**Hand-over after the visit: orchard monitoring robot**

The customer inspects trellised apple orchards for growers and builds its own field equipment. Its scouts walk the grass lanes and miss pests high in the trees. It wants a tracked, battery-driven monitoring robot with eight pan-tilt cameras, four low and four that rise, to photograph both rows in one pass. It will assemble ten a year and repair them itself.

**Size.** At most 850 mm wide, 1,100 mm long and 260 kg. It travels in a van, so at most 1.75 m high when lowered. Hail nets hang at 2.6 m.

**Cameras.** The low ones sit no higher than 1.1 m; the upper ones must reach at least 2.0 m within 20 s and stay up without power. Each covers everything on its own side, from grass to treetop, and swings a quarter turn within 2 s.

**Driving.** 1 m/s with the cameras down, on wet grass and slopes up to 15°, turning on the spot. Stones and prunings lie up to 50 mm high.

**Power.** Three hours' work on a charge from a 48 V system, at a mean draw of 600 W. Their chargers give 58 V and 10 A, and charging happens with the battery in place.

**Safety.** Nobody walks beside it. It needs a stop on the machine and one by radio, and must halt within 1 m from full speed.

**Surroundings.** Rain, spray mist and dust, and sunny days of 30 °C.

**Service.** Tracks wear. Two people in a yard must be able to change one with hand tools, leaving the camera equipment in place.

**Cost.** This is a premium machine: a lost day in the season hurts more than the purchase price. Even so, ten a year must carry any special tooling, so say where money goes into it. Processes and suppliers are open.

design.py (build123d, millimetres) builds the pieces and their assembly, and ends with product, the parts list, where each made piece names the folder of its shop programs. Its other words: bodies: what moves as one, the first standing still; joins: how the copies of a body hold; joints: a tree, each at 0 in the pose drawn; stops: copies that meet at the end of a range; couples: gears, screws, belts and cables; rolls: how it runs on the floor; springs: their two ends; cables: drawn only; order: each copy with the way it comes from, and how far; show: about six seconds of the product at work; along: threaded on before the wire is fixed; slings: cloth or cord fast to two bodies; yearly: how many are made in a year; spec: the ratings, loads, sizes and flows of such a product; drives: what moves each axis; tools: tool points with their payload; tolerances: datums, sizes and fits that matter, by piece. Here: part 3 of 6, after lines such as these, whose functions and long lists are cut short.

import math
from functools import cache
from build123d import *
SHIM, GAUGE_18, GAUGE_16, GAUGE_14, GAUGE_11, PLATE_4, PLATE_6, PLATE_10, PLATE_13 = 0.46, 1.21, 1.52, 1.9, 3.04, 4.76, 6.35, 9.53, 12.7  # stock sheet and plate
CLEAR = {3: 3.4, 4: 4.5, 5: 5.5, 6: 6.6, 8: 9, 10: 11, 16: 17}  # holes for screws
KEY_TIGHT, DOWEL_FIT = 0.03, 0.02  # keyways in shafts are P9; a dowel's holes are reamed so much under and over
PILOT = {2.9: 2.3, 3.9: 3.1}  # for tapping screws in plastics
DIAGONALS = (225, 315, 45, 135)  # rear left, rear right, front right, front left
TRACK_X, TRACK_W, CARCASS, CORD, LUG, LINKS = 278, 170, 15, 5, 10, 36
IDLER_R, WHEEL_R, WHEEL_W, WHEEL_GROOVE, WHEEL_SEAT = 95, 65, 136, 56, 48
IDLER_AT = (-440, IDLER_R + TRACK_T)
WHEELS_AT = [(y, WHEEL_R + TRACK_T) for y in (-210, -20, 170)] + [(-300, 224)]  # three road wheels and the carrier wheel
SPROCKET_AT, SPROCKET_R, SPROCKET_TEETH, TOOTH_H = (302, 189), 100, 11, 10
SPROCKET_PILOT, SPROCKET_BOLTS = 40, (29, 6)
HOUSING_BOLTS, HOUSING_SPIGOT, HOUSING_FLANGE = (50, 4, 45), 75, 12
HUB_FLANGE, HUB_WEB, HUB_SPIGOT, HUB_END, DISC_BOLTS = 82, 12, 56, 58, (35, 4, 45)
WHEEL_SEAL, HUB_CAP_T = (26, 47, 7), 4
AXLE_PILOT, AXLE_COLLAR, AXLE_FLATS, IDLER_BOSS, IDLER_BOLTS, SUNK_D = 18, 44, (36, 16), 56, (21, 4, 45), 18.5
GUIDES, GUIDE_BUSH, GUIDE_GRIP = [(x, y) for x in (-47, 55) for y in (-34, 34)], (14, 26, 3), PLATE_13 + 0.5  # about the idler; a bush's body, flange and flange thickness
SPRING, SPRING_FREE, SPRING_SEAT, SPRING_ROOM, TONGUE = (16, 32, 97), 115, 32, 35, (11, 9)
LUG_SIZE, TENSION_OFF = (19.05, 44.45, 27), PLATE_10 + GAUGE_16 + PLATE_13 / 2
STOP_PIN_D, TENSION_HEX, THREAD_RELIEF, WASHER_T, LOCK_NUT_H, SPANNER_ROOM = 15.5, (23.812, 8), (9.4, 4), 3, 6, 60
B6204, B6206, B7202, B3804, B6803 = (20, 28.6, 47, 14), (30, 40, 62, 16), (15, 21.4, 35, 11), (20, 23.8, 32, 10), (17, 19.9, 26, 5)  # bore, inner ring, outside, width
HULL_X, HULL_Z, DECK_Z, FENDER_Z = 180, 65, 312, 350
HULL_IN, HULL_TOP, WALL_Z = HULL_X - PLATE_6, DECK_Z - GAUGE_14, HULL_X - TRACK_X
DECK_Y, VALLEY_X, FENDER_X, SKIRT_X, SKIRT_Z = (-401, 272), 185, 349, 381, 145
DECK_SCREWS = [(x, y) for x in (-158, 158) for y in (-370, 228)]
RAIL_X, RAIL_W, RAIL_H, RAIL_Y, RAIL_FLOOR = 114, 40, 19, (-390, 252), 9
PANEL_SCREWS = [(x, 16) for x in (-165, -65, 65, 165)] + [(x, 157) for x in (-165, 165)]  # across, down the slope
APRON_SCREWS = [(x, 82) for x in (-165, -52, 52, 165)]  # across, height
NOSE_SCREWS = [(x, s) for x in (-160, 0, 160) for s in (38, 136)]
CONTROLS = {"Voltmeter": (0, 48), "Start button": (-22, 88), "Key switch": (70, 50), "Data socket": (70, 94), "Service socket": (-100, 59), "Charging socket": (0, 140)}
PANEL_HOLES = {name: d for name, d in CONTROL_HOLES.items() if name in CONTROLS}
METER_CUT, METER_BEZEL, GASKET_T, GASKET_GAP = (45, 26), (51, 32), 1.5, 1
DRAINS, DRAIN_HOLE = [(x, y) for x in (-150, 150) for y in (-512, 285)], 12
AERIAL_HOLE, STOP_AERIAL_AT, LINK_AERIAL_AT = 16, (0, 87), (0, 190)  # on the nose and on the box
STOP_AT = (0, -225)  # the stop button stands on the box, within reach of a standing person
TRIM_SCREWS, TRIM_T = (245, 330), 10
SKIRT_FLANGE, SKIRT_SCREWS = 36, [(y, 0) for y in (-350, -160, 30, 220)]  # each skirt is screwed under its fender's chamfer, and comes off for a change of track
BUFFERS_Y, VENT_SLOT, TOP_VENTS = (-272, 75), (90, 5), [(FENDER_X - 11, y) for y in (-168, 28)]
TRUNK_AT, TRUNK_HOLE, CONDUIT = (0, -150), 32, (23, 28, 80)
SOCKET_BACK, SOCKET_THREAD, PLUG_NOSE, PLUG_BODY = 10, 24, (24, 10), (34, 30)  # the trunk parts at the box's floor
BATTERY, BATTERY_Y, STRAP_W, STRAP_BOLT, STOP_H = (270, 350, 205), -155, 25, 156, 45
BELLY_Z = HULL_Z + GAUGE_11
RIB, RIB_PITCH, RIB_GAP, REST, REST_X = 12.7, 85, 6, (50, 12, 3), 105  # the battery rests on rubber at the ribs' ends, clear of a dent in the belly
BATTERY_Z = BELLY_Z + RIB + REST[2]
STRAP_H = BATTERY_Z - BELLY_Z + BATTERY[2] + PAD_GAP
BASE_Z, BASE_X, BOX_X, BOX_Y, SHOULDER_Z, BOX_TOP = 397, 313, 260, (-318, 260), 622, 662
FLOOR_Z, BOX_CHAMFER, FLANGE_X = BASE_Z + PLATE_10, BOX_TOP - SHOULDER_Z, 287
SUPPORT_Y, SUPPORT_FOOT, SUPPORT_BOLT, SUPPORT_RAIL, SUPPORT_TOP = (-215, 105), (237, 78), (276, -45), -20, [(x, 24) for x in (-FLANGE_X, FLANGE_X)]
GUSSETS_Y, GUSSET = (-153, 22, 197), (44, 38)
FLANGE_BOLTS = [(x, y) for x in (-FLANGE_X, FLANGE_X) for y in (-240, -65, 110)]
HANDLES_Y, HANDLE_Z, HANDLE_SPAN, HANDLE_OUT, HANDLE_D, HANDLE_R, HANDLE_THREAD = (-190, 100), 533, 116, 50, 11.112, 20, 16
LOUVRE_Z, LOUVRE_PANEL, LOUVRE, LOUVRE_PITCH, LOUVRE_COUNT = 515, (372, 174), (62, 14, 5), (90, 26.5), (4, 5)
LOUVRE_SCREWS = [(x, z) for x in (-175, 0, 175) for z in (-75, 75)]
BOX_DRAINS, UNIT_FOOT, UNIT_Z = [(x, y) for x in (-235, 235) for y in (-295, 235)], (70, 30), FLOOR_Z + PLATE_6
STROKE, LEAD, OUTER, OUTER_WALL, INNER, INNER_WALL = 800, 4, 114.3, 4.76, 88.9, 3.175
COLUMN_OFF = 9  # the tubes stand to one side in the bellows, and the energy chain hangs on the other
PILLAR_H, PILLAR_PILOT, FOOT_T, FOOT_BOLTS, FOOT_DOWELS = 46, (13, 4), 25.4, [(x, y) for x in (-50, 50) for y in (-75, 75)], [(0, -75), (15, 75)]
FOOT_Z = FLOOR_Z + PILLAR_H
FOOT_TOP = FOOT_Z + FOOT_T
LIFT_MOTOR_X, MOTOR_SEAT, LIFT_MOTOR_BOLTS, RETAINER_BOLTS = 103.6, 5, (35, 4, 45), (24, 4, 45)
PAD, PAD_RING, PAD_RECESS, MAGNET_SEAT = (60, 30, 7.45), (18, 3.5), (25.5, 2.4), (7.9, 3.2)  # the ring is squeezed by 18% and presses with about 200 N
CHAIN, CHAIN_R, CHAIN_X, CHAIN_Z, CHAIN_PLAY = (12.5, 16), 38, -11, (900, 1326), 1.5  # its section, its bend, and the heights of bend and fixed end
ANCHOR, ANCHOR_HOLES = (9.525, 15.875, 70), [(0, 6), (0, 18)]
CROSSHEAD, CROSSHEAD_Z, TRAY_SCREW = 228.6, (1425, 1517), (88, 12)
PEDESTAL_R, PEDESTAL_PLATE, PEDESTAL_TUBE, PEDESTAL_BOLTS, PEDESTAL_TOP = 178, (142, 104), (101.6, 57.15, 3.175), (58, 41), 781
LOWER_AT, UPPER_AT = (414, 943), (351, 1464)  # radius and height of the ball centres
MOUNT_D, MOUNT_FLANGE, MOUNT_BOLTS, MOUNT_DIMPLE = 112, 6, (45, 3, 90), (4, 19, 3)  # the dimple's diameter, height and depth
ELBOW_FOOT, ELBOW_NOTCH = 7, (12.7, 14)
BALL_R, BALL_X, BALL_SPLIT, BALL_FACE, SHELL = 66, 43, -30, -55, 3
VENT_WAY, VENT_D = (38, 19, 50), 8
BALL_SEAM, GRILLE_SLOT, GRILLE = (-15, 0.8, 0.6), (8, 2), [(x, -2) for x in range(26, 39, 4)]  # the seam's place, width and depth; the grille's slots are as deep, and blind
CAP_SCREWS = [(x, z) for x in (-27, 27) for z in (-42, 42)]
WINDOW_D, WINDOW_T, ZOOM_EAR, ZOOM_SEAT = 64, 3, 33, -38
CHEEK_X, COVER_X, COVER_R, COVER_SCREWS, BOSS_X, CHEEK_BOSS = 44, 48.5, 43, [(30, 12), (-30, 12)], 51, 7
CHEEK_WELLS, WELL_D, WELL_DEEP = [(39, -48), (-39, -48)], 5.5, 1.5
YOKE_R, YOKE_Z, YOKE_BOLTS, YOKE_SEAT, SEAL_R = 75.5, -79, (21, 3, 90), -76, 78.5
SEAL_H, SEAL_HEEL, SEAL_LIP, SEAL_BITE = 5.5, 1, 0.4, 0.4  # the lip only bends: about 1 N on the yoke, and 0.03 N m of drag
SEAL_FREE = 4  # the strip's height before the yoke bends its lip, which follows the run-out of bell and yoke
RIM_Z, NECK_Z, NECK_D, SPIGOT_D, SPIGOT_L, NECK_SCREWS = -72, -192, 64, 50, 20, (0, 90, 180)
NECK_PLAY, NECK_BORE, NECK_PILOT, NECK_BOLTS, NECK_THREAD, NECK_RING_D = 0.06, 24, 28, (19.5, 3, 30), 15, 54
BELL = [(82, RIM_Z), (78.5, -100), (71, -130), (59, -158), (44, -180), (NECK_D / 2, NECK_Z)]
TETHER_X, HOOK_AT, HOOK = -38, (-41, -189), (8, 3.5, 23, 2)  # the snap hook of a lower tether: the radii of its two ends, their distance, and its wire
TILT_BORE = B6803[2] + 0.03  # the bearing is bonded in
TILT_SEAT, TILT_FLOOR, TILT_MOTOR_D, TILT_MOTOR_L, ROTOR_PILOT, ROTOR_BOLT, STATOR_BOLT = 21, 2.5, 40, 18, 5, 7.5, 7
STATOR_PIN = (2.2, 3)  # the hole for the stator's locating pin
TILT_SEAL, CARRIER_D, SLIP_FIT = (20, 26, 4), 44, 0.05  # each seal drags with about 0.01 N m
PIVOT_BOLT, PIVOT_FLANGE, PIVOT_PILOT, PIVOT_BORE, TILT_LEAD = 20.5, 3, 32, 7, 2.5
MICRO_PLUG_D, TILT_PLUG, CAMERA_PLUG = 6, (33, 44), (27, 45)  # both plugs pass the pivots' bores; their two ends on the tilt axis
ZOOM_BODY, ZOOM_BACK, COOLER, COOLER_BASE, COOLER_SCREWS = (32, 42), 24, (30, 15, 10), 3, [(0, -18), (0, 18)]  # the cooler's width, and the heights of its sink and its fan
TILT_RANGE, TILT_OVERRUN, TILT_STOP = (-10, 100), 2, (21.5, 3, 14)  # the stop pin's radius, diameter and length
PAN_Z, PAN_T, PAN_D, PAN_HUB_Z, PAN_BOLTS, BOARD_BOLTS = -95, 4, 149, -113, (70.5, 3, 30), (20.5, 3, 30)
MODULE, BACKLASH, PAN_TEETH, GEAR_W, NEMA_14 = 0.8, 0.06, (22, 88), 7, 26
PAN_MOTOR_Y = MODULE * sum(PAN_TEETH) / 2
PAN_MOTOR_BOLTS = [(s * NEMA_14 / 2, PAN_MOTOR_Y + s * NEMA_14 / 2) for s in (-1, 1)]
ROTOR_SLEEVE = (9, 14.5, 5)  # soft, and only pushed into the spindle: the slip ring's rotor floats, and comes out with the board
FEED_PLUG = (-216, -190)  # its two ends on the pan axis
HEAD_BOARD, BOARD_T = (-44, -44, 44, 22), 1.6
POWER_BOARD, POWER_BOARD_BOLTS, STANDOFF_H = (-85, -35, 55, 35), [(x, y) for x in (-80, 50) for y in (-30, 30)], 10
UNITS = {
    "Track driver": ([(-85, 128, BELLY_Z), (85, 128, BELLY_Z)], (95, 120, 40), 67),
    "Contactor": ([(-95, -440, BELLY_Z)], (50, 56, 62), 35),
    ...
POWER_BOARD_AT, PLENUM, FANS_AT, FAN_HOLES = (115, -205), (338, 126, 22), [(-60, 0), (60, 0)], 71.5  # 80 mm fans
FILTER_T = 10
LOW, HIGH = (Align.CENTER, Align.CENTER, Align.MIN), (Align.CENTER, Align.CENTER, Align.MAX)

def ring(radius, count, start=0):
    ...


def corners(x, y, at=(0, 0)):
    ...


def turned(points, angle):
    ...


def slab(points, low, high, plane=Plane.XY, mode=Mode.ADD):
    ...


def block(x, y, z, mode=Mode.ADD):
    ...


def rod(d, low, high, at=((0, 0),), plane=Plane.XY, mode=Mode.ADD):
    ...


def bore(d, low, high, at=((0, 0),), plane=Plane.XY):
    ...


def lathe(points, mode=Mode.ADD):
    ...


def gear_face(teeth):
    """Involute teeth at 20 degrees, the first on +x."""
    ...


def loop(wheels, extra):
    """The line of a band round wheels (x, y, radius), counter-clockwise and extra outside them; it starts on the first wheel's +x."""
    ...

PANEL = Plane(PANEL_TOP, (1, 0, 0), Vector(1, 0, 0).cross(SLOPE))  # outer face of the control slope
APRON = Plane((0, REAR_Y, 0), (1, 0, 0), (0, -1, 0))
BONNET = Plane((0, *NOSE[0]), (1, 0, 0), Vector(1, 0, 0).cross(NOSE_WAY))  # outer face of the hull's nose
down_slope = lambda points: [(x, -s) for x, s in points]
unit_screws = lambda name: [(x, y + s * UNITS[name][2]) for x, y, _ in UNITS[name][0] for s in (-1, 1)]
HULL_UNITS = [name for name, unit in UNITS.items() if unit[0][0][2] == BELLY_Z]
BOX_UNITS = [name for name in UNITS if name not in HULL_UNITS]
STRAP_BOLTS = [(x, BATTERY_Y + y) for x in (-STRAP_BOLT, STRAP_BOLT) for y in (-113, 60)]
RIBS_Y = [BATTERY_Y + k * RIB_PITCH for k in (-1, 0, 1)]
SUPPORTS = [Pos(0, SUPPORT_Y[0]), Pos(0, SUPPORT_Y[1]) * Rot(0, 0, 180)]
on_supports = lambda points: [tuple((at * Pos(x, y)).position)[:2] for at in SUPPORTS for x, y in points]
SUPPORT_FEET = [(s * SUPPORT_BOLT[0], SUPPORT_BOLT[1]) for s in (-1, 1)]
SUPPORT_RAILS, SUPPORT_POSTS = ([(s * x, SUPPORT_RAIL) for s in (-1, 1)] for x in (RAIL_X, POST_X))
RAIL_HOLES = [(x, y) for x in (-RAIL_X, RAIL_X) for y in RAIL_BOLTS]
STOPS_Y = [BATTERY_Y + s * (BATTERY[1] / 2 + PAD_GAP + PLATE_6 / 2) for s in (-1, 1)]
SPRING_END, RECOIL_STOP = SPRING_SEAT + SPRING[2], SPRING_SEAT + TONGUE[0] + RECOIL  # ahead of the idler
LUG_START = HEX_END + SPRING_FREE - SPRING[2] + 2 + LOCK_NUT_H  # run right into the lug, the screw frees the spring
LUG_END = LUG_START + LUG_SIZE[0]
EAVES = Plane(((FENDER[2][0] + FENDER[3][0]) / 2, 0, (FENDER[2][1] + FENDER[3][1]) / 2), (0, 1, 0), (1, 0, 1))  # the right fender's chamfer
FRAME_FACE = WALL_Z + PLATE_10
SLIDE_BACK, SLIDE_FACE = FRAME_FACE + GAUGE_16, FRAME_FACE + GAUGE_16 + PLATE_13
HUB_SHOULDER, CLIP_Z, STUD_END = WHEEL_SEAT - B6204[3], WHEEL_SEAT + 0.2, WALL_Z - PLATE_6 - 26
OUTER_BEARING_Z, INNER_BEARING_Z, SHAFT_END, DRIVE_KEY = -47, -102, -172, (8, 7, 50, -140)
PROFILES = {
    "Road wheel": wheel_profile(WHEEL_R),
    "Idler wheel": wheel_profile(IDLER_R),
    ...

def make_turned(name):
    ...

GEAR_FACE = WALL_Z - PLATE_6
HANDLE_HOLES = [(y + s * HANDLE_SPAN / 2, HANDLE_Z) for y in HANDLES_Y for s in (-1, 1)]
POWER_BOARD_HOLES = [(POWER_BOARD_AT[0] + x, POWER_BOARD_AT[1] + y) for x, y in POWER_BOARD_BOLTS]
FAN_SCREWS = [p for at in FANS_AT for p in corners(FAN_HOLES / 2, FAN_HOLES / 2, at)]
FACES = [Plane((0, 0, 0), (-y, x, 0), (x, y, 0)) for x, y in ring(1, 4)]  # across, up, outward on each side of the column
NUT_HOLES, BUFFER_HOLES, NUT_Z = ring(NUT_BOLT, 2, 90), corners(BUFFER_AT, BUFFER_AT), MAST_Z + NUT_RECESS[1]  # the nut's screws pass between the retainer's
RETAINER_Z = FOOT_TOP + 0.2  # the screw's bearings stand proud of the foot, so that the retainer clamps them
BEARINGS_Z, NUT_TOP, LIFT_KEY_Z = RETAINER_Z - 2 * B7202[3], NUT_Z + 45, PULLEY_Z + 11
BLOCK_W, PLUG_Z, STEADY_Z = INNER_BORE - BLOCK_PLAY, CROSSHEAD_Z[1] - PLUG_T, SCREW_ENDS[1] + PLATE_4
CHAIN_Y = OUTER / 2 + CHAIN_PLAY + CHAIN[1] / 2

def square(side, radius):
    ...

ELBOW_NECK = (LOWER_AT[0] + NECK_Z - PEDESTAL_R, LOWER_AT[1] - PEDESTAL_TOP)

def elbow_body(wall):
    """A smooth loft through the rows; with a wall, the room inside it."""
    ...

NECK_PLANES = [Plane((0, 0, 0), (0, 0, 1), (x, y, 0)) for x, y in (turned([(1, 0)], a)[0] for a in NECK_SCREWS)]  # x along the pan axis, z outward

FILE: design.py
NECK_SEAT = NECK_D / 2 - 2


ELBOW_MOUTH, ELBOW_WALL, ELBOW_WAYS, SPOT_FACE = Plane((ELBOW_NECK[0], 0, ELBOW_NECK[1]), (0, 1, 0), (1, 0, 0)), 4.5, (35, 42), 16
NOTCH_X = PEDESTAL_PLATE[0] / 2 - ELBOW_NOTCH[1]


def elbow_foot(stock=0):
    """The foot flange with its draft, and with stock under it if it is still to be faced."""
    x, y = PEDESTAL_PLATE[0] / 2, PEDESTAL_PLATE[1] / 2
    with BuildPart() as foot:
        slab([(-y, -stock), (0, -1.5 * stock), (y, -stock), (y, ELBOW_FOOT + 1.5), (0, ELBOW_FOOT + 2.5), (-y, ELBOW_FOOT + 1.5)], -x, x, Plane.YZ)
        slab([(1 - x, -y, 8), (x - 1, -y, 8), (x, 0), (x - 1, y, 8), (1 - x, y, 8), (-x, 0)], -10, 20, mode=Mode.INTERSECT)
    return foot.part


@cache
def make_elbow():  # sand cast, parted through its middle
    neck = ELBOW_MOUTH
    with BuildPart() as elbow:
        add(elbow_body(0))
        add(elbow_body(ELBOW_WALL), mode=Mode.SUBTRACT)
        add(elbow_foot())
        rod(NECK_D + 1, -SPIGOT_L - 3, 0, plane=neck)
        bore(SPIGOT_D, -SPIGOT_L - 0.5, 0, plane=neck)
        bore(ELBOW_WAYS[1], -SPIGOT_L - 4, 0, plane=neck)
        bore(ELBOW_WAYS[0], 0, ELBOW_FOOT + 3)
        bore(SPOT_FACE, ELBOW_FOOT, ELBOW_FOOT + 3, corners(*PEDESTAL_BOLTS))
        bore(CLEAR[8], 0, ELBOW_FOOT, corners(*PEDESTAL_BOLTS))
        bore(ELBOW_NOTCH[0], NOTCH_X, PEDESTAL_PLATE[0], plane=Plane.YZ)  # the cable notch, blind where the lead comes from below
        with Locations((NOTCH_X, 0)):
            Sphere(ELBOW_NOTCH[0] / 2, rotation=(0, 90, 0), mode=Mode.SUBTRACT)
        for plane in NECK_PLANES:
            bore(CLEAR[4], 0, 40, [(-SPIGOT_L / 2, 0)], Plane(neck.location * plane.location))
            bore(8.5, NECK_SEAT, 40, [(-SPIGOT_L / 2, 0)], Plane(neck.location * plane.location))
    return elbow.part


MOUNT_L = UPPER_AT[0] + NECK_Z - CROSSHEAD / 2
PROFILES["Upper mount"] = [(20, 0, 0.5), (MOUNT_D / 2, 0, 0.5), (MOUNT_D / 2, MOUNT_FLANGE, 1.5), (NECK_D / 2 + 5, MOUNT_FLANGE), (NECK_D / 2, MOUNT_FLANGE + 10), (NECK_D / 2, MOUNT_L, 1),
                           (SPIGOT_D / 2, MOUNT_L, 1), (SPIGOT_D / 2, MOUNT_L - SPIGOT_L - 1), (20, MOUNT_L - SPIGOT_L - 1)]


@cache
def make_upper_mount():
    with BuildPart() as mount:
        lathe(PROFILES["Upper mount"])
        bore(CLEAR[6], 0, MOUNT_FLANGE, ring(*MOUNT_BOLTS))
        for plane in NECK_PLANES:
            bore(CLEAR[4], 0, 40, [(MOUNT_L - SPIGOT_L / 2, 0)], plane)
            bore(8.5, NECK_SEAT, 40, [(MOUNT_L - SPIGOT_L / 2, 0)], plane)
        for plane in NECK_PLANES[::2]:
            bore(MOUNT_DIMPLE[0], NECK_D / 2 - MOUNT_DIMPLE[2], 40, [(MOUNT_DIMPLE[1], 0)], plane)
    return mount.part


# ---------------------------------------------------------------- camera head
RIGHT, LEFT = Plane((0, 0, 0), (0, 1, 0), (1, 0, 0)), Plane((0, 0, 0), (0, -1, 0), (-1, 0, 0))  # along the tilt axis; their y is the head's z
FRONT = Plane.XZ  # its normal is the line of sight
GEAR_Z, PAN_BACK, SEAL_Z = YOKE_Z - GEAR_W, PAN_Z - PAN_T, YOKE_Z + 1
PAN_BEARING_Z = PAN_Z - B3804[3]
TILT_BACK = TILT_SEAT + TILT_MOTOR_L
CARRIER_X, LEFT_SEAL_X = TILT_BACK + 0.5, BALL_X - TILT_SEAL[2]
TILT_BEARING_X = LEFT_SEAL_X - 0.5 - B6803[3]
VENT = Plane((0, 0, 0), z_dir=VENT_WAY)


def curved(curve, *rest):
    """A section for revolving: a spline, closed by straight lines."""
    with BuildSketch() as section:
        with BuildLine():
            Spline(*curve)
            Polyline(curve[-1], *rest, curve[0])
        make_face()
    return Plane.XZ * section.face()


def cone(d, low, high, draft=1, at=((0, 0),), plane=Plane.XY, mode=Mode.ADD):
    """A round with draft: d across at low, and wider at high if the draft is positive."""
    with Locations(*[plane.location * Pos(x, y, low) for x, y in at]):
        Cone(d / 2, d / 2 + (high - low) * math.tan(math.radians(draft)), high - low, align=LOW, mode=mode)


NECK_END, BELL_FLOOR = NECK_Z - SPIGOT_L, NECK_Z + SHELL
PROFILES["Neck"] = [(NECK_BORE / 2, NECK_END, 1), ((SPIGOT_D - NECK_PLAY) / 2, NECK_END, 1), ((SPIGOT_D - NECK_PLAY) / 2, NECK_Z), (NECK_PILOT / 2 - 0.1, NECK_Z), (NECK_PILOT / 2 - 0.1, BELL_FLOOR - 0.5, 0.5),
                    (NECK_BORE / 2, BELL_FLOOR - 0.5, 0.5)]


@cache
def make_bell():
    inside = [(SEAL_R, YOKE_Z), (75.5, -100), (68, -129.3), (56.3, -156.7), (41.7, -178), (30.5, BELL_FLOOR)]
    with BuildPart() as room:
        revolve(curved(inside, (0, BELL_FLOOR), (0, RIM_Z), (SEAL_R + 0.1, RIM_Z)), Axis.Z)
        cone(6.8, PAN_BACK - 35, PAN_BACK, -0.6, ring(*PAN_BOLTS), mode=Mode.SUBTRACT)  # bosses for the pan plate, each tied to the wall by a rib that centres it
        for a in range(PAN_BOLTS[2], 360, 120):
            rib = Plane((0, 0, 0), turned([(0, 1)], a)[0] + (0,), turned([(1, 0)], a)[0] + (0,))
            slab([(-1.4, PAN_BACK - 30), (1.4, PAN_BACK - 30), (1, PAN_Z), (-1, PAN_Z)], PAN_BOLTS[0], 85, rib, Mode.SUBTRACT)
        cone(PAN_D + 0.3, PAN_BACK, PAN_Z, 3)
    with BuildPart() as bell:
        revolve(curved(BELL, (0, NECK_Z), (0, RIM_Z)), Axis.Z)
        fillet(bell.edges().group_by(Axis.Z)[-1], 2)
        add(room.part, mode=Mode.SUBTRACT)
        cone(PILOT[2.9] - 0.3, PAN_BACK - 23, PAN_BACK, 0.55, ring(*PAN_BOLTS), mode=Mode.SUBTRACT)
        cone(NECK_PILOT, NECK_Z, BELL_FLOOR, mode=Mode.SUBTRACT)
        cone(CLEAR[4], NECK_Z, BELL_FLOOR, at=ring(*NECK_BOLTS), mode=Mode.SUBTRACT)
    return bell.part


@cache
def make_neck():  # the head's spigot: the three screws of elbow or mount draw on its metal threads
    with BuildPart() as neck:
        lathe(PROFILES["Neck"])
        bore(4, NECK_Z - NECK_THREAD, NECK_Z, ring(*NECK_BOLTS))
        for plane in NECK_PLANES:
            bore(4, 0, SPIGOT_D, [(NECK_Z - SPIGOT_L / 2, 0)], plane)
    return neck.part


@cache
def make_neck_ring():  # clamps the bell's floor on the neck, with under 3 MPa on the plastic
    with BuildPart() as clamp:
        rod(NECK_RING_D, 0, GAUGE_11)
        bore(NECK_BORE, 0, GAUGE_11)
        bore(CLEAR[4], 0, GAUGE_11, ring(*NECK_BOLTS))
    return clamp.part


def yoke_body(inset):
    """A dome that flares into the collar."""
    r = BALL_R - inset
    with BuildSketch() as section:
        with BuildLine():
            RadiusArc((0, r), (r, 0), r)
            Spline((r, 0), (r + 3, -42), (YOKE_R - inset - 0.1, RIM_Z + 2), tangents=((0.02, -1), (0.4, -1)))
            Polyline((YOKE_R - inset - 0.1, RIM_Z + 2), (YOKE_R - inset, YOKE_Z), (0, YOKE_Z), (0, r))
        make_face()
    return Solid.revolve(Plane.XZ * section.face(), 360, Axis.Z).rotate(Axis.Z, 90)


def yoke_gap(wall, top, bottom):
    """The scoop and the ball's seat between the cheeks, a wall further out; top and bottom are its half widths."""
    with BuildSketch(RIGHT) as scoop:
        with BuildLine():
            Polyline((-80, -69 - wall), (-80, 80), (80, 80), (80, -69 - wall))
            RadiusArc((80, -69 - wall), (55, -46 - wall), 50)
            Line((55, -46 - wall), (-55, -46 - wall))
            RadiusArc((-55, -46 - wall), (-80, -69 - wall), 50)
        make_face()
    with BuildPart() as gap:
        extrude(scoop.sketch, amount=75, both=True)
        Sphere(BALL_R + 1.5 + wall, rotation=(90, 0, 0))
        slab([(-bottom, -80), (bottom, -80), (top, 80), (-top, 80)], -90, 90, Plane.XZ, Mode.INTERSECT)
    return gap.part


@cache
def yoke_skin():
    with BuildPart() as skin:
        add(yoke_body(0))
        add(yoke_gap(0, CHEEK_X + 1.3, CHEEK_X - 0.3), mode=Mode.SUBTRACT)
        cone(6.3, YOKE_SEAT, -55, 1, ring(*YOKE_BOLTS), mode=Mode.SUBTRACT)
    return skin.part


@cache
def yoke_hollow():
    """The room under the collar and up into both cheeks; a hub and three bosses stand in it."""
    with BuildPart() as hub:
        cone(25, YOKE_Z, -65)
        cone(20.3, YOKE_Z, -65, -1, mode=Mode.SUBTRACT)
        slab([(-3.2, YOKE_Z), (3.2, YOKE_Z), (3, -65), (-3, -65)], -15, 15, RIGHT, Mode.SUBTRACT)  # cable way to both cheeks
    with BuildPart() as hollow:
        add(yoke_body(SHELL))
        block((-80, 80), (-80, 80), (-18, 80), Mode.SUBTRACT)
        add(yoke_gap(SHELL, COVER_X + 0.9, COVER_X - 1.5), mode=Mode.SUBTRACT)
        add(hub.part, mode=Mode.SUBTRACT)
        cone(11, YOKE_Z, -62, 1, ring(*YOKE_BOLTS), mode=Mode.SUBTRACT)
        rod(CLEAR[3], YOKE_Z, YOKE_SEAT, ring(*YOKE_BOLTS))
    return hollow.part


@cache
def yoke_recess(left):
    """A cheek's room for its cover, with the bosses and holes of pivot and cover, and its two wells."""
    side, screws = LEFT if left else RIGHT, [*COVER_SCREWS, (-PIVOT_BOLT, 0), (PIVOT_BOLT, 0)]
    with BuildPart() as recess:
        cone(WELL_D, COVER_X, 100, 0.6, CHEEK_WELLS, side)  # the cheeks are of one piece with the collar, so their screw wells are blind
        add(yoke_body(WELL_DEEP), mode=Mode.SUBTRACT)
        cone(2 * COVER_R + 0.4, COVER_X, 100, 0.6, plane=side)
        cone(PIVOT_PILOT + 5, COVER_X, BOSS_X, -1, plane=side, mode=Mode.SUBTRACT)
        cone(CHEEK_BOSS, COVER_X, BOSS_X, -1, screws, side, Mode.SUBTRACT)
        cone(PIVOT_PILOT + 0.15, CHEEK_X, BOSS_X, 0.6, plane=side)
        cone(PILOT[2.9] - 0.07, CHEEK_X, BOSS_X, 0.6, screws, side)
        if left:  # the stop pin passes through a boss, on which the pivot's flange shuts its hole
            cone(CHEEK_BOSS, COVER_X, BOSS_X, -1, [(0, TILT_STOP[0])], side, Mode.SUBTRACT)
            cone(TILT_STOP[1] + 0.6, CHEEK_X, BOSS_X, 0.6, [(0, TILT_STOP[0])], side)
    return recess.part


@cache
def make_yoke():
    with BuildPart() as yoke:
        add(yoke_skin())
        add([yoke_hollow(), yoke_recess(False), yoke_recess(True)], mode=Mode.SUBTRACT)
    return yoke.part


@cache
def make_cheek_cover():
    with BuildPart() as room:
        add(yoke_body(2.5))
        rod(2 * COVER_R - 5, COVER_X - 1, 80, plane=RIGHT, mode=Mode.INTERSECT)
        bore(10, BOSS_X + 0.1, 80, COVER_SCREWS, RIGHT)
    with BuildPart() as cover:
        add(yoke_body(0))
        rod(2 * COVER_R, COVER_X, 80, plane=RIGHT, mode=Mode.INTERSECT)
        add(room.part, mode=Mode.SUBTRACT)
        block((COVER_X, 60.5), (-5, 5), (-COVER_R - 1, -COVER_R + 5), Mode.SUBTRACT)  # cable notch
        bore(CLEAR[3], 0, 80, COVER_SCREWS, RIGHT)
        bore(6.2, PIVOT_TOP, 80, COVER_SCREWS, RIGHT)
    return cover.part


def ball(inset, low, high):
    """The slice of the ball from low to high in y."""
    with BuildPart() as piece:
        Sphere(BALL_R - inset, rotation=(0, 90, 0))
        block((inset - BALL_X, BALL_X - inset), (low, high), (-BALL_R, BALL_R), Mode.INTERSECT)
    return piece.part


@cache
def make_ball_shell():  # motor and bearing lie inside it, each behind a lip seal
    radius, pin, length = TILT_STOP
    with BuildPart() as room:
        add(ball(SHELL, BALL_SPLIT + 3, BALL_R))
        add(ball(6, BALL_SPLIT, BALL_SPLIT + 3))
        bore(CARRIER_D + 4, TILT_SEAT - TILT_FLOOR, BALL_X, plane=RIGHT)
        bore(33, TILT_BEARING_X - 2.5, BALL_X, plane=LEFT)
        bore(2 * radius + 9, BALL_X - 6, BALL_X, plane=LEFT)
        bore(VENT_D + 4, BALL_R - SHELL - 2.5, BALL_R, plane=VENT)
        for x, z in CAP_SCREWS:
            with Locations((x, BALL_SPLIT + 6, z + math.copysign(8, z))):
                Box(10, 12, 26, mode=Mode.SUBTRACT)
    with BuildPart() as marks:
        block((-BALL_X, BALL_X), (BALL_SEAM[0], BALL_SEAM[0] + BALL_SEAM[1]), (-BALL_R, BALL_R))
        with BuildSketch():
            with Locations(*GRILLE):
                SlotOverall(*GRILLE_SLOT, rotation=90)
        extrude(amount=BALL_R)
        Sphere(BALL_R - BALL_SEAM[2], rotation=(0, 90, 0), mode=Mode.SUBTRACT)
    with BuildPart() as shell:
        add(ball(0, BALL_SPLIT, BALL_R))
        add(marks.part, mode=Mode.SUBTRACT)
        add(room.part, mode=Mode.SUBTRACT)
        bore(TILT_MOTOR_D + SLIP_FIT, TILT_SEAT, BALL_X, plane=RIGHT)
        bore(TILT_MOTOR_D + 2, TILT_SEAT + ROTOR_PILOT, BALL_X, plane=RIGHT)
        bore(CARRIER_D + SLIP_FIT, CARRIER_X, BALL_X, plane=RIGHT)
        bore(CLEAR[3], 0, BALL_X, [(0, -ROTOR_BOLT), (0, ROTOR_BOLT)], RIGHT)
        bore(TILT_BORE, TILT_BEARING_X, BALL_X, plane=LEFT)
        bore(23, 0, BALL_X, plane=LEFT)
        with BuildSketch(LEFT.offset(BALL_X)):  # the stop pin's groove
            with BuildLine(mode=Mode.PRIVATE) as swing:
                CenterArc((0, 0), radius, 90 - TILT_RANGE[1] - TILT_OVERRUN, TILT_RANGE[1] - TILT_RANGE[0] + 2 * TILT_OVERRUN)
            SlotArc(swing.edge(), pin + 0.6)
        extrude(amount=PIVOT_TOP - length - 0.5 - BALL_X, mode=Mode.SUBTRACT)
        bore(VENT_D, BALL_R - SHELL, BALL_R, plane=VENT)
        bore(3, BALL_R - 10, BALL_R, plane=VENT)
        bore(PILOT[2.9], -BALL_SPLIT - 10, -BALL_SPLIT, CAP_SCREWS, FRONT)
    return shell.part


CAP_Y = BALL_SPLIT - GASKET_GAP


@cache
def make_ball_cap():
    with BuildPart() as room:
        add(ball(SHELL, BALL_FACE + WINDOW_T + 2, CAP_Y - 3))
        add(ball(6, CAP_Y - 3, CAP_Y))
        bore(11, 0, 70, CAP_SCREWS, FRONT)
        bore(9, -ZOOM_SEAT, 70, [(0, -ZOOM_EAR), (0, ZOOM_EAR)], FRONT)
    with BuildPart() as cap:
        add(ball(0, BALL_FACE, CAP_Y))
        with BuildPart():  # the peak over the window
            rod(82, 44, 1 - BALL_FACE, plane=FRONT)
            bore(73, 44, 1 - BALL_FACE, plane=FRONT)
            block((-24, 24), (-60, 0), (0, 60), Mode.INTERSECT)
        add(room.part, mode=Mode.SUBTRACT)
        rod(5.6, -BALL_SPLIT, -CAP_Y, CAP_SCREWS, FRONT)  # stops that leave the gasket two thirds of its thickness
        bore(WINDOW_D + 0.4, -BALL_FACE - WINDOW_T, 70, plane=FRONT)
        bore(56, 0, 70, plane=FRONT)
        bore(CLEAR[3], 0, 70, CAP_SCREWS, FRONT)
        bore(6.2, 4 - CAP_Y, 70, CAP_SCREWS, FRONT)
        bore(PILOT[2.9], -ZOOM_SEAT, 9 - ZOOM_SEAT, [(0, -ZOOM_EAR), (0, ZOOM_EAR)], FRONT)
    return cap.part


@cache
def make_ball_gasket():
    rim = math.sqrt(BALL_R ** 2 - CAP_Y ** 2)
    with BuildPart() as gasket:
        rod(2 * rim, 0, GASKET_T)
        Box(2 * BALL_X, 2 * rim, GASKET_T, align=LOW, mode=Mode.INTERSECT)
        slab([(-37, -34, 3), (-20, -34, 2), (-20, -47, 3), (20, -47, 3), (20, -34, 2), (37, -34, 3), (37, 34, 3), (20, 34, 2), (20, 47, 3), (-20, 47, 3), (-20, 34, 2), (-37, 34, 3)], 0, GASKET_T, mode=Mode.SUBTRACT)
        bore(6, 0, GASKET_T, CAP_SCREWS)
    return gasket.part


@cache
def make_window():
    with BuildPart() as window:
        rod(WINDOW_D, 0, WINDOW_T)
    return window.part


@cache
def make_zoom_block():
    with BuildPart() as camera:
        block((-ZOOM_BODY[0] / 2, ZOOM_BODY[0] / 2), (ZOOM_SEAT - 4, ZOOM_BACK), (-ZOOM_BODY[1] / 2, ZOOM_BODY[1] / 2))
        chamfer(camera.edges().filter_by(Axis.Y), 3)
        rod(31, -ZOOM_SEAT, 50, plane=FRONT)
        bore(27, 48.5, 50, plane=FRONT)
        block((-6, 6), (ZOOM_SEAT, ZOOM_SEAT + 2), (-ZOOM_EAR - 5, ZOOM_EAR + 5))
        bore(CLEAR[3], 0, 60, [(0, -ZOOM_EAR), (0, ZOOM_EAR)], FRONT)
        bore(3, -ZOOM_BACK, 7 - ZOOM_BACK, COOLER_SCREWS, FRONT)
    return camera.part


@cache
def make_camera_cooler():  # on paste on the zoom block's back; it blows the ball's air along the shell, and at 30 C holds the block to 49 C in shade and 63 C in sun
    wide, sink, fan = COOLER
    with BuildPart() as cooler:
        Box(wide, ZOOM_BODY[1], COOLER_BASE, align=LOW)
        with GridLocations((wide - 1) / 7, 0, 8, 1):
            Box(1, wide - 2, sink, align=LOW)
        slab(square(wide, 2), sink, sink + fan)
        bore(wide - 2, sink, sink + fan)
        rod(wide / 2, sink, sink + fan - 1)
        with Locations((0, 0, sink + fan / 2)), PolarLocations(wide / 3, 7):
            Box(6.4, 6, 0.8, rotation=(35, 0, 0))
        bore(CLEAR[3], 0, COOLER_BASE, COOLER_SCREWS)
    return cooler.part


@cache
def make_micro_plug(ends):
    with BuildPart() as plug:
        lathe([(0, ends[0]), (MICRO_PLUG_D / 2, ends[0], 0.5), (MICRO_PLUG_D / 2, ends[1], 1), (0, ends[1])])
    return plug.part


@cache
def make_tilt_stator():  # its back has a pilot recess, a locating pin and the socket for its lead
    with BuildPart() as stator:
        rod(TILT_MOTOR_D, TILT_BACK - 6, TILT_BACK, plane=RIGHT)
        rod(33, TILT_SEAT + 5.2, TILT_BACK, plane=RIGHT)
        bore(TILT_SEAL[0] + SLIP_FIT, TILT_BACK - 1, TILT_BACK, plane=RIGHT)
        rod(2, TILT_BACK - 1, TILT_BACK + 1, [(0, STATOR_BOLT)], RIGHT)
        bore(3, TILT_BACK - 8, TILT_BACK, [(-STATOR_BOLT, 0), (STATOR_BOLT, 0)], RIGHT)
        bore(MICRO_PLUG_D, TILT_PLUG[0], TILT_BACK, plane=RIGHT)
    return stator.part


@cache
def make_tilt_rotor():
    with BuildPart() as rotor:
        rod(TILT_MOTOR_D, TILT_SEAT, TILT_BACK - 6.1, plane=RIGHT)
        chamfer(rotor.faces().sort_by(Axis.X)[0].edges(), 0.5)
        bore(33.2, TILT_SEAT + 5.1, TILT_BACK, plane=RIGHT)
        bore(3, TILT_SEAT, TILT_SEAT + 5.1, [(0, -ROTOR_BOLT), (0, ROTOR_BOLT)], RIGHT)
    return rotor.part

PIVOT_END, PIVOT_TOP, LEAD_R, NECK_R = TILT_BEARING_X - 1, BOSS_X + PIVOT_FLANGE, PIVOT_BORE / 2, TILT_SEAL[0] / 2
PIVOT_FACE = [(NECK_R, CHEEK_X + 0.5), (PIVOT_PILOT / 2, CHEEK_X + 0.5, 0.5), (PIVOT_PILOT / 2, BOSS_X), (25, BOSS_X, 0.3), (25, PIVOT_TOP, 0.3), (LEAD_R, PIVOT_TOP, 0.3)]
PROFILES["Motor mount"] = [(LEAD_R, TILT_BACK - 1, 0.3), (NECK_R, TILT_BACK - 1, 0.4), *PIVOT_FACE]
PROFILES["Tilt pivot"] = [(LEAD_R, PIVOT_END, 0.3), (8.49, PIVOT_END, 0.4), (8.49, LEFT_SEAL_X), (NECK_R, LEFT_SEAL_X, 0.5), *PIVOT_FACE]  # the bearing floats on it
PROFILES["Seal carrier"] = [(TILT_SEAL[1] / 2, 0, 0.3), (CARRIER_D / 2, 0, 0.3), (CARRIER_D / 2, TILT_SEAL[2], 0.3), (TILT_SEAL[1] / 2, TILT_SEAL[2], 0.3)]
CLIP_ROOM = 29.5  # a DIN 471 20 circlip needs 28.4 to go on
PROFILES["Pan plate"] = [(CLIP_ROOM / 2, PAN_HUB_Z, 0.5), (25, PAN_HUB_Z, 0.5), (25, PAN_BACK), (PAN_D / 2, PAN_BACK, 0.5), (PAN_D / 2, PAN_Z, 0.5), (B3804[2] / 2 - 0.007, PAN_Z, 0.5),
                         (B3804[2] / 2 - 0.007, PAN_BEARING_Z), (CLIP_ROOM / 2, PAN_BEARING_Z)]
PROFILES["Pan spindle"] = [(7, PAN_BEARING_Z - 4, 0.3), (10, PAN_BEARING_Z - 4, 0.5), (10, PAN_BEARING_Z - 1.3), (9.5, PAN_BEARING_Z - 1.3), (9.5, PAN_BEARING_Z), (10, PAN_BEARING_Z), (10, PAN_Z), (11.8, PAN_Z, 0.3), (11.8, GEAR_Z),
                           (MODULE * (PAN_TEETH[1] / 2 + 1), GEAR_Z), (MODULE * (PAN_TEETH[1] / 2 + 1), YOKE_Z), (10, YOKE_Z), (10, YOKE_Z + 2.5, 0.5), (7, YOKE_Z + 2.5, 0.5)]
PROFILES["Pan pinion"] = [(2.51, GEAR_Z - 7, 0.3), (7, GEAR_Z - 7, 0.3), (7, GEAR_Z), (MODULE * (PAN_TEETH[0] / 2 + 1), GEAR_Z), (MODULE * (PAN_TEETH[0] / 2 + 1), YOKE_Z), (2.51, YOKE_Z, 0.3)]
PINION_SCREW_Z = GEAR_Z - 3.5


@cache
def make_tilt_pivot():  # hollow for the camera's lead
    with BuildPart() as pivot:
        lathe(PROFILES["Tilt pivot"])
        bore(CLEAR[3], BOSS_X, PIVOT_TOP, [(-PIVOT_BOLT, 0), (PIVOT_BOLT, 0)])
        bore(TILT_STOP[1] - DOWEL_FIT, BOSS_X, PIVOT_TOP, [(0, TILT_STOP[0])])
    return pivot.part


@cache
def make_motor_mount():
    with BuildPart() as mount:
        lathe(PROFILES["Motor mount"])
        bore(CLEAR[3], 0, PIVOT_TOP, [(s * x, 0) for x in (STATOR_BOLT, PIVOT_BOLT) for s in (-1, 1)])
        bore(STATOR_PIN[0], 0, TILT_BACK - 1 + STATOR_PIN[1], [(0, STATOR_BOLT)])
    return mount.part


def make_seal_carrier():  # closes the motor's pocket
    return make_turned("Seal carrier")


@cache
def make_pan_seal():  # a heel in the bell, and a thin lip that leans inward on the yoke
    heel, tip = SEAL_R - SEAL_HEEL, YOKE_R - SEAL_BITE
    reach = math.sqrt(SEAL_H ** 2 + (SEAL_FREE - SEAL_HEEL) ** 2 - (heel - tip) ** 2)  # of the lip as it lies when fitted
    with BuildPart() as seal:
        lathe([(SEAL_R, 0), (SEAL_R, SEAL_H - 1), (heel, SEAL_H - 1), (heel, 2 * SEAL_LIP), (tip + SEAL_LIP, reach), (tip, reach), (heel, 0)])
    return seal.part


@cache
def make_lead_bush():  # slit, so that it goes round a lead that has its plug on; the bore of pivot or motor mount squeezes it shut
    with BuildPart() as bush:
        lathe([(TILT_LEAD / 2, 0.6), (LEAD_R + 0.7, 0.6), (LEAD_R + 0.7, 0), (LEAD_R + 0.4, 0), (LEAD_R + 0.4, -8, 0.8), (TILT_LEAD / 2, -8)])
        block((0, PIVOT_BORE), (-0.05, 0.05), (-8, 0.6), Mode.SUBTRACT)
    return bush.part


@cache
def make_pan_retainer():  # keeps the pan bearing in its seat
    with BuildPart() as retainer:
        rod(50, 0, GAUGE_16)
        bore(29, 0, GAUGE_16)
        bore(CLEAR[3], 0, GAUGE_16, ring(*BOARD_BOLTS))
    return retainer.part


@cache
def make_pan_plate():
    with BuildPart() as plate:
        lathe(PROFILES["Pan plate"])
        bore(22.1, PAN_BACK, PAN_Z, [(0, PAN_MOTOR_Y)])  # NEMA 14 pilot
        bore(CLEAR[3], PAN_BACK, PAN_Z, PAN_MOTOR_BOLTS)
        bore(CLEAR[3], PAN_BACK, PAN_Z, ring(*PAN_BOLTS))
        bore(3, PAN_HUB_Z, PAN_Z, ring(*BOARD_BOLTS))
    return plate.part


def cut_teeth(teeth):
    extrude(Pos(0, 0, GEAR_Z) * Face(Wire.make_circle(MODULE * (teeth / 2 + 3)), [gear_face(teeth).outer_wire()]), amount=GEAR_W, dir=(0, 0, 1), mode=Mode.SUBTRACT)


@cache
def make_pan_spindle():
    with BuildPart() as spindle:
        lathe(PROFILES["Pan spindle"])
        cut_teeth(PAN_TEETH[1])
        bore(3, GEAR_Z, YOKE_Z, ring(*YOKE_BOLTS))
    return spindle.part


@cache
def make_pan_pinion():
    with BuildPart() as pinion:
        lathe(PROFILES["Pan pinion"])
        cut_teeth(PAN_TEETH[0])
        bore(3, 0, 10, [(0, PINION_SCREW_Z)], RIGHT)
    return pinion.part


@cache
def make_pan_motor():  # NEMA 14, encoder at the back
    with BuildPart() as motor:
        Box(35, 35, 28, align=HIGH)
        chamfer(motor.edges().filter_by(Axis.Z), 3)
        rod(22, 0, 2)
        rod(28, -38, -28)
        bore(5.1, -20, 2)
        bore(3, -5, 0, corners(NEMA_14 / 2, NEMA_14 / 2))
    return motor.part


@cache
def make_pan_motor_shaft():
    with BuildPart() as shaft:
        rod(5, -19.9, 20)
        block((2, 3), (-3, 3), (4, 20), Mode.SUBTRACT)
    return shaft.part


@cache
def make_slip_ring():
    with BuildPart() as capsule:
        rod(22, PAN_HUB_Z, PAN_HUB_Z + 2)
        rod(12.5, PAN_HUB_Z, GEAR_Z - 4)
        bore(6.1, PAN_HUB_Z + 4, GEAR_Z)
    return capsule.part


@cache
def make_slip_ring_rotor():
    with BuildPart() as rotor:
        rod(6, PAN_HUB_Z + 4.1, GEAR_Z)
        rod(ROTOR_SLEEVE[0], GEAR_Z - 3.5, GEAR_Z + 2)
    return rotor.part


@cache
def make_feed_plug():  # parts a head from its feed
    with BuildPart() as plug:
        Box(14, 9, FEED_PLUG[1] - FEED_PLUG[0], align=LOW)
        chamfer(plug.edges().filter_by(Axis.Z), 1)
    return plug.part


@cache
def make_tether_hook():  # with its gate shut
    bow, eye, span, wire = HOOK
    path = loop([(0, 0, bow), (0, -span, eye)], 0)
    with BuildPart() as hook:
        with BuildSketch(Plane(path.position_at(0), z_dir=path.tangent_at(0))):
            Circle(wire / 2)
        sweep(path=path)
    return hook.part


@cache
def make_head_board():  # its parts face away from the pan plate
    x0, y0, x1, y1 = HEAD_BOARD
    with BuildPart() as board:
        slab([(x0, y0), (x1, y0), (x1, y1), (x0, y1)], 0, BOARD_T)
        bore(3.2, 0, BOARD_T, ring(*BOARD_BOLTS))
    return board.part


# ---------------------------------------------------------------- where every copy goes
FLIP = Rot(180, 0, 0)
UP, DOWN = (0, 0, 1), (0, 0, -1)
COLUMN = Rot(0, 0, 45)
POST = COLUMN * Pos(0, -COLUMN_OFF)  # the axis of tubes and screw
SIDES = (-1, 1)
HEADS = [Plane((x, y, z), (-y, x, 0), (x, y, 0)).location for r, z in (LOWER_AT, UPPER_AT) for x, y in ring(r, 4, DIAGONALS[0])]
PEDESTALS = [Rot(0, 0, a) * Pos(PEDESTAL_R, 0) for a in DIAGONALS]
BOX_ENDS = [Pos(0, BOX_Y[0]), Pos(0, BOX_Y[1]) * Rot(0, 0, 180)]
LOUVRE_PANELS = [end * Plane((0, 0, LOUVRE_Z), (1, 0, 0), (0, -1, 0)).location for end in BOX_ENDS]
BOX_SIDES = [Plane((s * BOX_X, 0, 0), (0, s, 0), (s, 0, 0)).location for s in SIDES]
axle = lambda side, y, z: Plane((side * TRACK_X, y, z), (0, 1, 0), (side, 0, 0)).location
DRIVES = [axle(s, *SPROCKET_AT) for s in SIDES]
IDLERS = [axle(s, *IDLER_AT) for s in SIDES]
ROLLERS = [axle(s, *at) for s in SIDES for at in WHEELS_AT]
AXLES = ROLLERS + IDLERS
DISCS = AXLES + [at * FLIP for at in AXLES]  # the outer discs, then the inner ones
TENSIONERS = [idler * Plane((0, 0, WALL_Z + TENSION_OFF), (0, 1, 0), (1, 0, 0)).location for idler in IDLERS]  # z runs forward along the spring
ON_FACES, ON_CROSSHEAD = ([frame * face.location for face in FACES] for frame in (POST, COLUMN))
SPRUNG_FACES, FIXED_FACES = ON_FACES[:2], ON_FACES[2:]
BORE_FACE, RING_MIDDLE = OUTER / 2 - OUTER_WALL, (SHIM + PAD_RECESS[1]) / 2
ANCHORS = [POST * Pos(CHAIN_X + CHAIN_R, CHAIN_Y, CHAIN_Z[1]), POST * Pos(CHAIN_X - CHAIN_R, CHAIN_Y, PLUG_Z - ANCHOR[2]) * Rot(0, 0, 180)]
AERIALS = [BONNET.location * Pos(*STOP_AERIAL_AT, GAUGE_14), Pos(*LINK_AERIAL_AT, BOX_TOP)]
FAN_PANS = [panel * Pos(0, 0, -PLENUM[2]) for panel in LOUVRE_PANELS]
BOTH_EAVES = [Plane((s * EAVES.origin.X, 0, EAVES.origin.Z), (0, 1, 0), (s, 0, 1)).location for s in SIDES]
upright = lambda *xs: [Plane((x, 0, 0), (0, 1, 0), (1, 0, 0)).location for x in xs]
ROOT = [Location()]


def spots(frames, points, z=0, flip=False, plane=Plane.XY):
    """One place for each point on each frame, z above the plane; flipped, it points the other way."""
    return [frame * plane.location * Pos(x, y, z) * (FLIP if flip else Location()) for frame in frames for x, y in points]


def lifted(frames, *heights):
    return [frame * Pos(0, 0, z) for frame in frames for z in heights]


def on_panel(*names, z=0, flip=False):
    return spots(ROOT, down_slope([CONTROLS[name] for name in names]), z, flip, PANEL)


O = [(0, 0)]
PLACES = {
    "Hull side": upright(-HULL_X, HULL_IN), "Track frame": upright(-HULL_X - PLATE_10, HULL_X),
    "Battery stop": [Plane.XZ.offset(-y).location for y in STOPS_Y],
    "Drain valve": spots(ROOT, DRAINS, BELLY_Z),
    "Deck lug": [Pos(x, y, HULL_TOP - PLATE_13) * Rot(0, 0, 180 * (x < 0)) for x, y in on_supports(SUPPORT_POSTS)],
    "Belly": ROOT, "Rear frame": ROOT, "Rear panel": ROOT, "Front panel": ROOT, "Deck": ROOT,
    "Panel screw": spots(ROOT, down_slope(PANEL_SCREWS), plane=PANEL) + spots(ROOT, APRON_SCREWS, plane=APRON) + spots(ROOT, NOSE_SCREWS, GAUGE_14, plane=BONNET),
    "Panel nut": spots(ROOT, down_slope(PANEL_SCREWS), -GAUGE_14 - GAUGE_11, True, PANEL) + spots(ROOT, APRON_SCREWS, -GAUGE_14 - GAUGE_11, True, APRON) + spots(ROOT, NOSE_SCREWS, -GAUGE_11, True, BONNET),
    **{name: on_panel(name) for name in CONTROLS}, "Stop button": spots(ROOT, [STOP_AT], BOX_TOP),
    "Meter gasket": on_panel("Voltmeter"), "Stop aerial": AERIALS[:1], "Link aerial": AERIALS[1:],
    "Lock ring 16": on_panel(*[name for name, d in PANEL_HOLES.items() if d == 16], z=-GAUGE_14, flip=True) + spots(AERIALS[:1], O, -GAUGE_14, True) + spots(AERIALS[1:], O, -GAUGE_11, True),
    "Lock ring 22": on_panel(*[name for name, d in PANEL_HOLES.items() if d == 22], z=-GAUGE_14, flip=True) + spots(ROOT, [STOP_AT], BOX_TOP - GAUGE_11, True),
    "Deck screw": spots(ROOT, DECK_SCREWS, DECK_Z), "Deck nut": spots(ROOT, DECK_SCREWS, HULL_TOP - GAUGE_11, True),
    "Fender trim": [Pos(0, DECK_Y[0] + TRIM_T / 2 + 2) * Rot(0, 0, a) for a in (180, 0)],
    "Trim screw": spots(ROOT, [(s * x, DECK_Y[0] + TRIM_T / 2 + 2) for s in SIDES for x in TRIM_SCREWS], FENDER_Z),
    "Edge guard": [Pos(s * (SKIRT_X - GAUGE_14 / 2), 0) for s in SIDES],
    "Fender buffer": spots(BOTH_EAVES, [(y, 0) for y in BUFFERS_Y]),
    "Left skirt": ROOT, "Right skirt": ROOT, "Skirt screw": spots(BOTH_EAVES, SKIRT_SCREWS), "Skirt nut": spots(BOTH_EAVES, SKIRT_SCREWS, -2 * GAUGE_14, True),
    "Deck rail": [Pos(s * RAIL_X, 0, DECK_Z) for s in SIDES],
    "Rail bolt": spots(ROOT, RAIL_HOLES, DECK_Z + RAIL_FLOOR), "Rail nut": spots(ROOT, RAIL_HOLES, HULL_TOP - GAUGE_11, True),
    "Rail cap": [Pos(s * RAIL_X, y, DECK_Z) * Rot(0, 0, a) for y, a in zip(RAIL_Y, (0, 180)) for s in SIDES],
    "Slot nut": spots(SUPPORTS, SUPPORT_RAILS, DECK_Z + RAIL_H - 3),
    "Deck grommet": [Pos(*TRUNK_AT, DECK_Z)], "Conduit": [Pos(*TRUNK_AT, BASE_Z - SOCKET_BACK - CONDUIT[2])],
    "Trunk socket": [Pos(*TRUNK_AT, BASE_Z)], "Lock ring 32": [Pos(*TRUNK_AT, FLOOR_Z)], "Trunk plug": [Pos(*TRUNK_AT, BASE_Z + SOCKET_THREAD)],
    "Belly rib": [Pos(0, y, BELLY_Z) for y in RIBS_Y], "Battery rest": [Pos(s * REST_X, y, BELLY_Z + RIB) for y in RIBS_Y for s in SIDES],
    "Battery": [Pos(0, BATTERY_Y, BATTERY_Z)],
    "Battery strap": [Pos(0, y, BELLY_Z) for _, y in STRAP_BOLTS[:2]],
    "Battery pad": [Pos(0, y, BELLY_Z + STRAP_H) for _, y in STRAP_BOLTS[:2]]
                   + [Plane((0, y - s * PLATE_6 / 2, BELLY_Z + STOP_H - STRAP_W / 2 - 2), (1, 0, 0), (0, s, 0)).location for s, y in zip(SIDES, STOPS_Y)],
    "Strap stud": spots(ROOT, STRAP_BOLTS, HULL_Z), "Strap nut": spots(ROOT, STRAP_BOLTS, BELLY_Z + GAUGE_11),
    **{name: [Pos(*at) for at in unit[0]] for name, unit in UNITS.items()},
    **{piece: spots(ROOT, [p for name in HULL_UNITS for p in unit_screws(name)], z) for piece, z in (("Unit stud", HULL_Z), ("Unit nut", BELLY_Z + 3))},

    "Rubber track": upright(-TRACK_X, TRACK_X),
    "Road wheel": ROLLERS + [at * FLIP for at in ROLLERS], "Idler wheel": IDLERS, "Inner idler wheel": [at * FLIP for at in IDLERS], "Disc screw": spots(DISCS, ring(*DISC_BOLTS), WHEEL_SEAT),
    "Wheel hub": AXLES, "Wheel axle": ROLLERS, "Idler axle": IDLERS,
    "Wheel bearing inner": lifted(AXLES, -WHEEL_SEAT, HUB_SHOULDER), "Wheel bearing outer": lifted(AXLES, -WHEEL_SEAT, HUB_SHOULDER),
    "Wheel seal": lifted(AXLES, 1 - HUB_END), "Wheel circlip": lifted(AXLES, CLIP_Z + 0.05), "Hub cap": lifted(AXLES, HUB_END - HUB_CAP_T),
    "Axle washer": spots(ROLLERS, O, GEAR_FACE, True), "Axle nut": spots(ROLLERS, O, GEAR_FACE - 3, True),
    "Wear plate": lifted(IDLERS, FRAME_FACE), "Idler slide": lifted(IDLERS, SLIDE_BACK), "Idler screw": spots(IDLERS, ring(*IDLER_BOLTS), SLIDE_BACK + SUNK_D / 2 - 1.12 * 8, True),
    "Guide bush": spots(IDLERS, GUIDES, SLIDE_BACK) + lifted([POST], STEADY_Z), "Guide screw": spots(IDLERS, GUIDES, SLIDE_BACK + GUIDE_GRIP + GUIDE_BUSH[2]),
    "Tension lug": spots(IDLERS, [(LUG_END - LUG_SIZE[0] / 2, 0)], WALL_Z),
    "Tension screw": TENSIONERS, "Recoil spring": lifted(TENSIONERS, SPRING_SEAT), "Tension washer": lifted(TENSIONERS, SPRING_END),
    "Tension nut": lifted(TENSIONERS, LUG_START - LOCK_NUT_H),
    "Gearmotor": DRIVES, "Gearmotor output": DRIVES, "Bearing housing": DRIVES, "Sprocket shaft": DRIVES, "Sprocket": DRIVES,
    "Drive bearing inner": lifted(DRIVES, OUTER_BEARING_Z, INNER_BEARING_Z), "Drive bearing outer": lifted(DRIVES, OUTER_BEARING_Z, INNER_BEARING_Z),
    "Shaft seal": lifted(DRIVES, OUTER_BEARING_Z + B6206[3] + 1),
    "Shaft circlip": lifted(DRIVES, INNER_BEARING_Z - 1.55),
    "Drive key": [drive * Pos(8.5, 0, DRIVE_KEY[3]) for drive in DRIVES],
    "Housing bolt": spots(DRIVES, ring(*HOUSING_BOLTS), WALL_Z + HOUSING_FLANGE),
    "Sprocket bolt": spots(DRIVES, ring(*SPROCKET_BOLTS), PLATE_13 / 2),

    "Box support": SUPPORTS,
    "Support bolt": spots(SUPPORTS, SUPPORT_FEET, FENDER_Z + GAUGE_11),
    "Support nut": spots(SUPPORTS, SUPPORT_FEET, FENDER_Z - GAUGE_14, True) + spots(SUPPORTS, SUPPORT_TOP, BASE_Z - GAUGE_11, True),
    "Slot bolt": spots(SUPPORTS, SUPPORT_RAILS, DECK_Z + RAIL_H + GAUGE_11),
    "Support post": spots(SUPPORTS, SUPPORT_POSTS, DECK_Z), "Post bolt": spots(SUPPORTS, SUPPORT_POSTS, DECK_Z + RAIL_H + GAUGE_11),
    "Base plate": ROOT,
    "Base bolt": spots(SUPPORTS, SUPPORT_TOP, FLOOR_Z),
    "Box hood": ROOT, "Box end": BOX_ENDS, "Top doubler": [Pos(0, 0, BOX_TOP - GAUGE_11)],
    "Gusset": [Plane((s * BOX_X, y + s * GAUGE_11 / 2, FLOOR_Z + GAUGE_11), (s, 0, 0), (0, -s, 0)).location for s in SIDES for y in GUSSETS_Y],
    "Flange bolt": spots(ROOT, FLANGE_BOLTS, FLOOR_Z + GAUGE_11),
    "Louvre panel": LOUVRE_PANELS,
    "Louvre screw": spots(LOUVRE_PANELS, LOUVRE_SCREWS, GAUGE_16), "Louvre nut": spots(LOUVRE_PANELS, LOUVRE_SCREWS, -GAUGE_11, True),
    "Handle": [side * Pos(s * y, HANDLE_Z) for s, side in zip(SIDES, BOX_SIDES) for y in HANDLES_Y],
    "Handle plate": [side * Pos(s * y, HANDLE_Z, -GAUGE_11) * FLIP for s, side in zip(SIDES, BOX_SIDES) for y in HANDLES_Y],
    "Handle screw": [side * Pos(s * y, z, -GAUGE_11 - PLATE_6) * FLIP for s, side in zip(SIDES, BOX_SIDES) for y, z in HANDLE_HOLES],
    "Fan bracket": FAN_PANS, "Fan nut": spots(FAN_PANS, FAN_SCREWS, GAUGE_16),
    "Fan": spots(FAN_PANS[:1], FANS_AT, 0, True), "Fan screw": spots(FAN_PANS[:1], FAN_SCREWS, -25, True),
    "Outlet filter": spots(FAN_PANS[1:], FANS_AT, 0, True), "Filter screw": spots(FAN_PANS[1:], FAN_SCREWS, -FILTER_T, True),
    "Box drain": spots(ROOT, BOX_DRAINS, BASE_Z, True),
    **{piece: spots(ROOT, [p for name in BOX_UNITS for p in unit_screws(name)], z) for piece, z in (("Unit foot", FLOOR_Z), ("Box unit screw", UNIT_Z + 3))},
    "Standoff": spots(ROOT, POWER_BOARD_HOLES, FLOOR_Z),
    "Power board": [Pos(*POWER_BOARD_AT, FLOOR_Z + STANDOFF_H)],
    "Power board screw": spots(ROOT, POWER_BOARD_HOLES, FLOOR_Z + STANDOFF_H + BOARD_T),

    "Foot pillar": spots([POST], FOOT_BOLTS, FLOOR_Z),
    "Foot plate": lifted([POST], FOOT_Z), "Foot dowel": spots([POST], FOOT_DOWELS, FOOT_TOP - 9),
    "Foot bolt": spots([POST], FOOT_BOLTS, FOOT_TOP + PLATE_10),
    "Screw bearing inner": lifted([POST], BEARINGS_Z, BEARINGS_Z + B7202[3]), "Screw bearing outer": lifted([POST], BEARINGS_Z, BEARINGS_Z + B7202[3]),
    "Bearing retainer": lifted([POST], RETAINER_Z),
    "Retainer screw": spots([POST], ring(*RETAINER_BOLTS), RETAINER_Z + GAUGE_11),
    "Lower buffer": spots([POST], BUFFER_HOLES, FOOT_TOP),
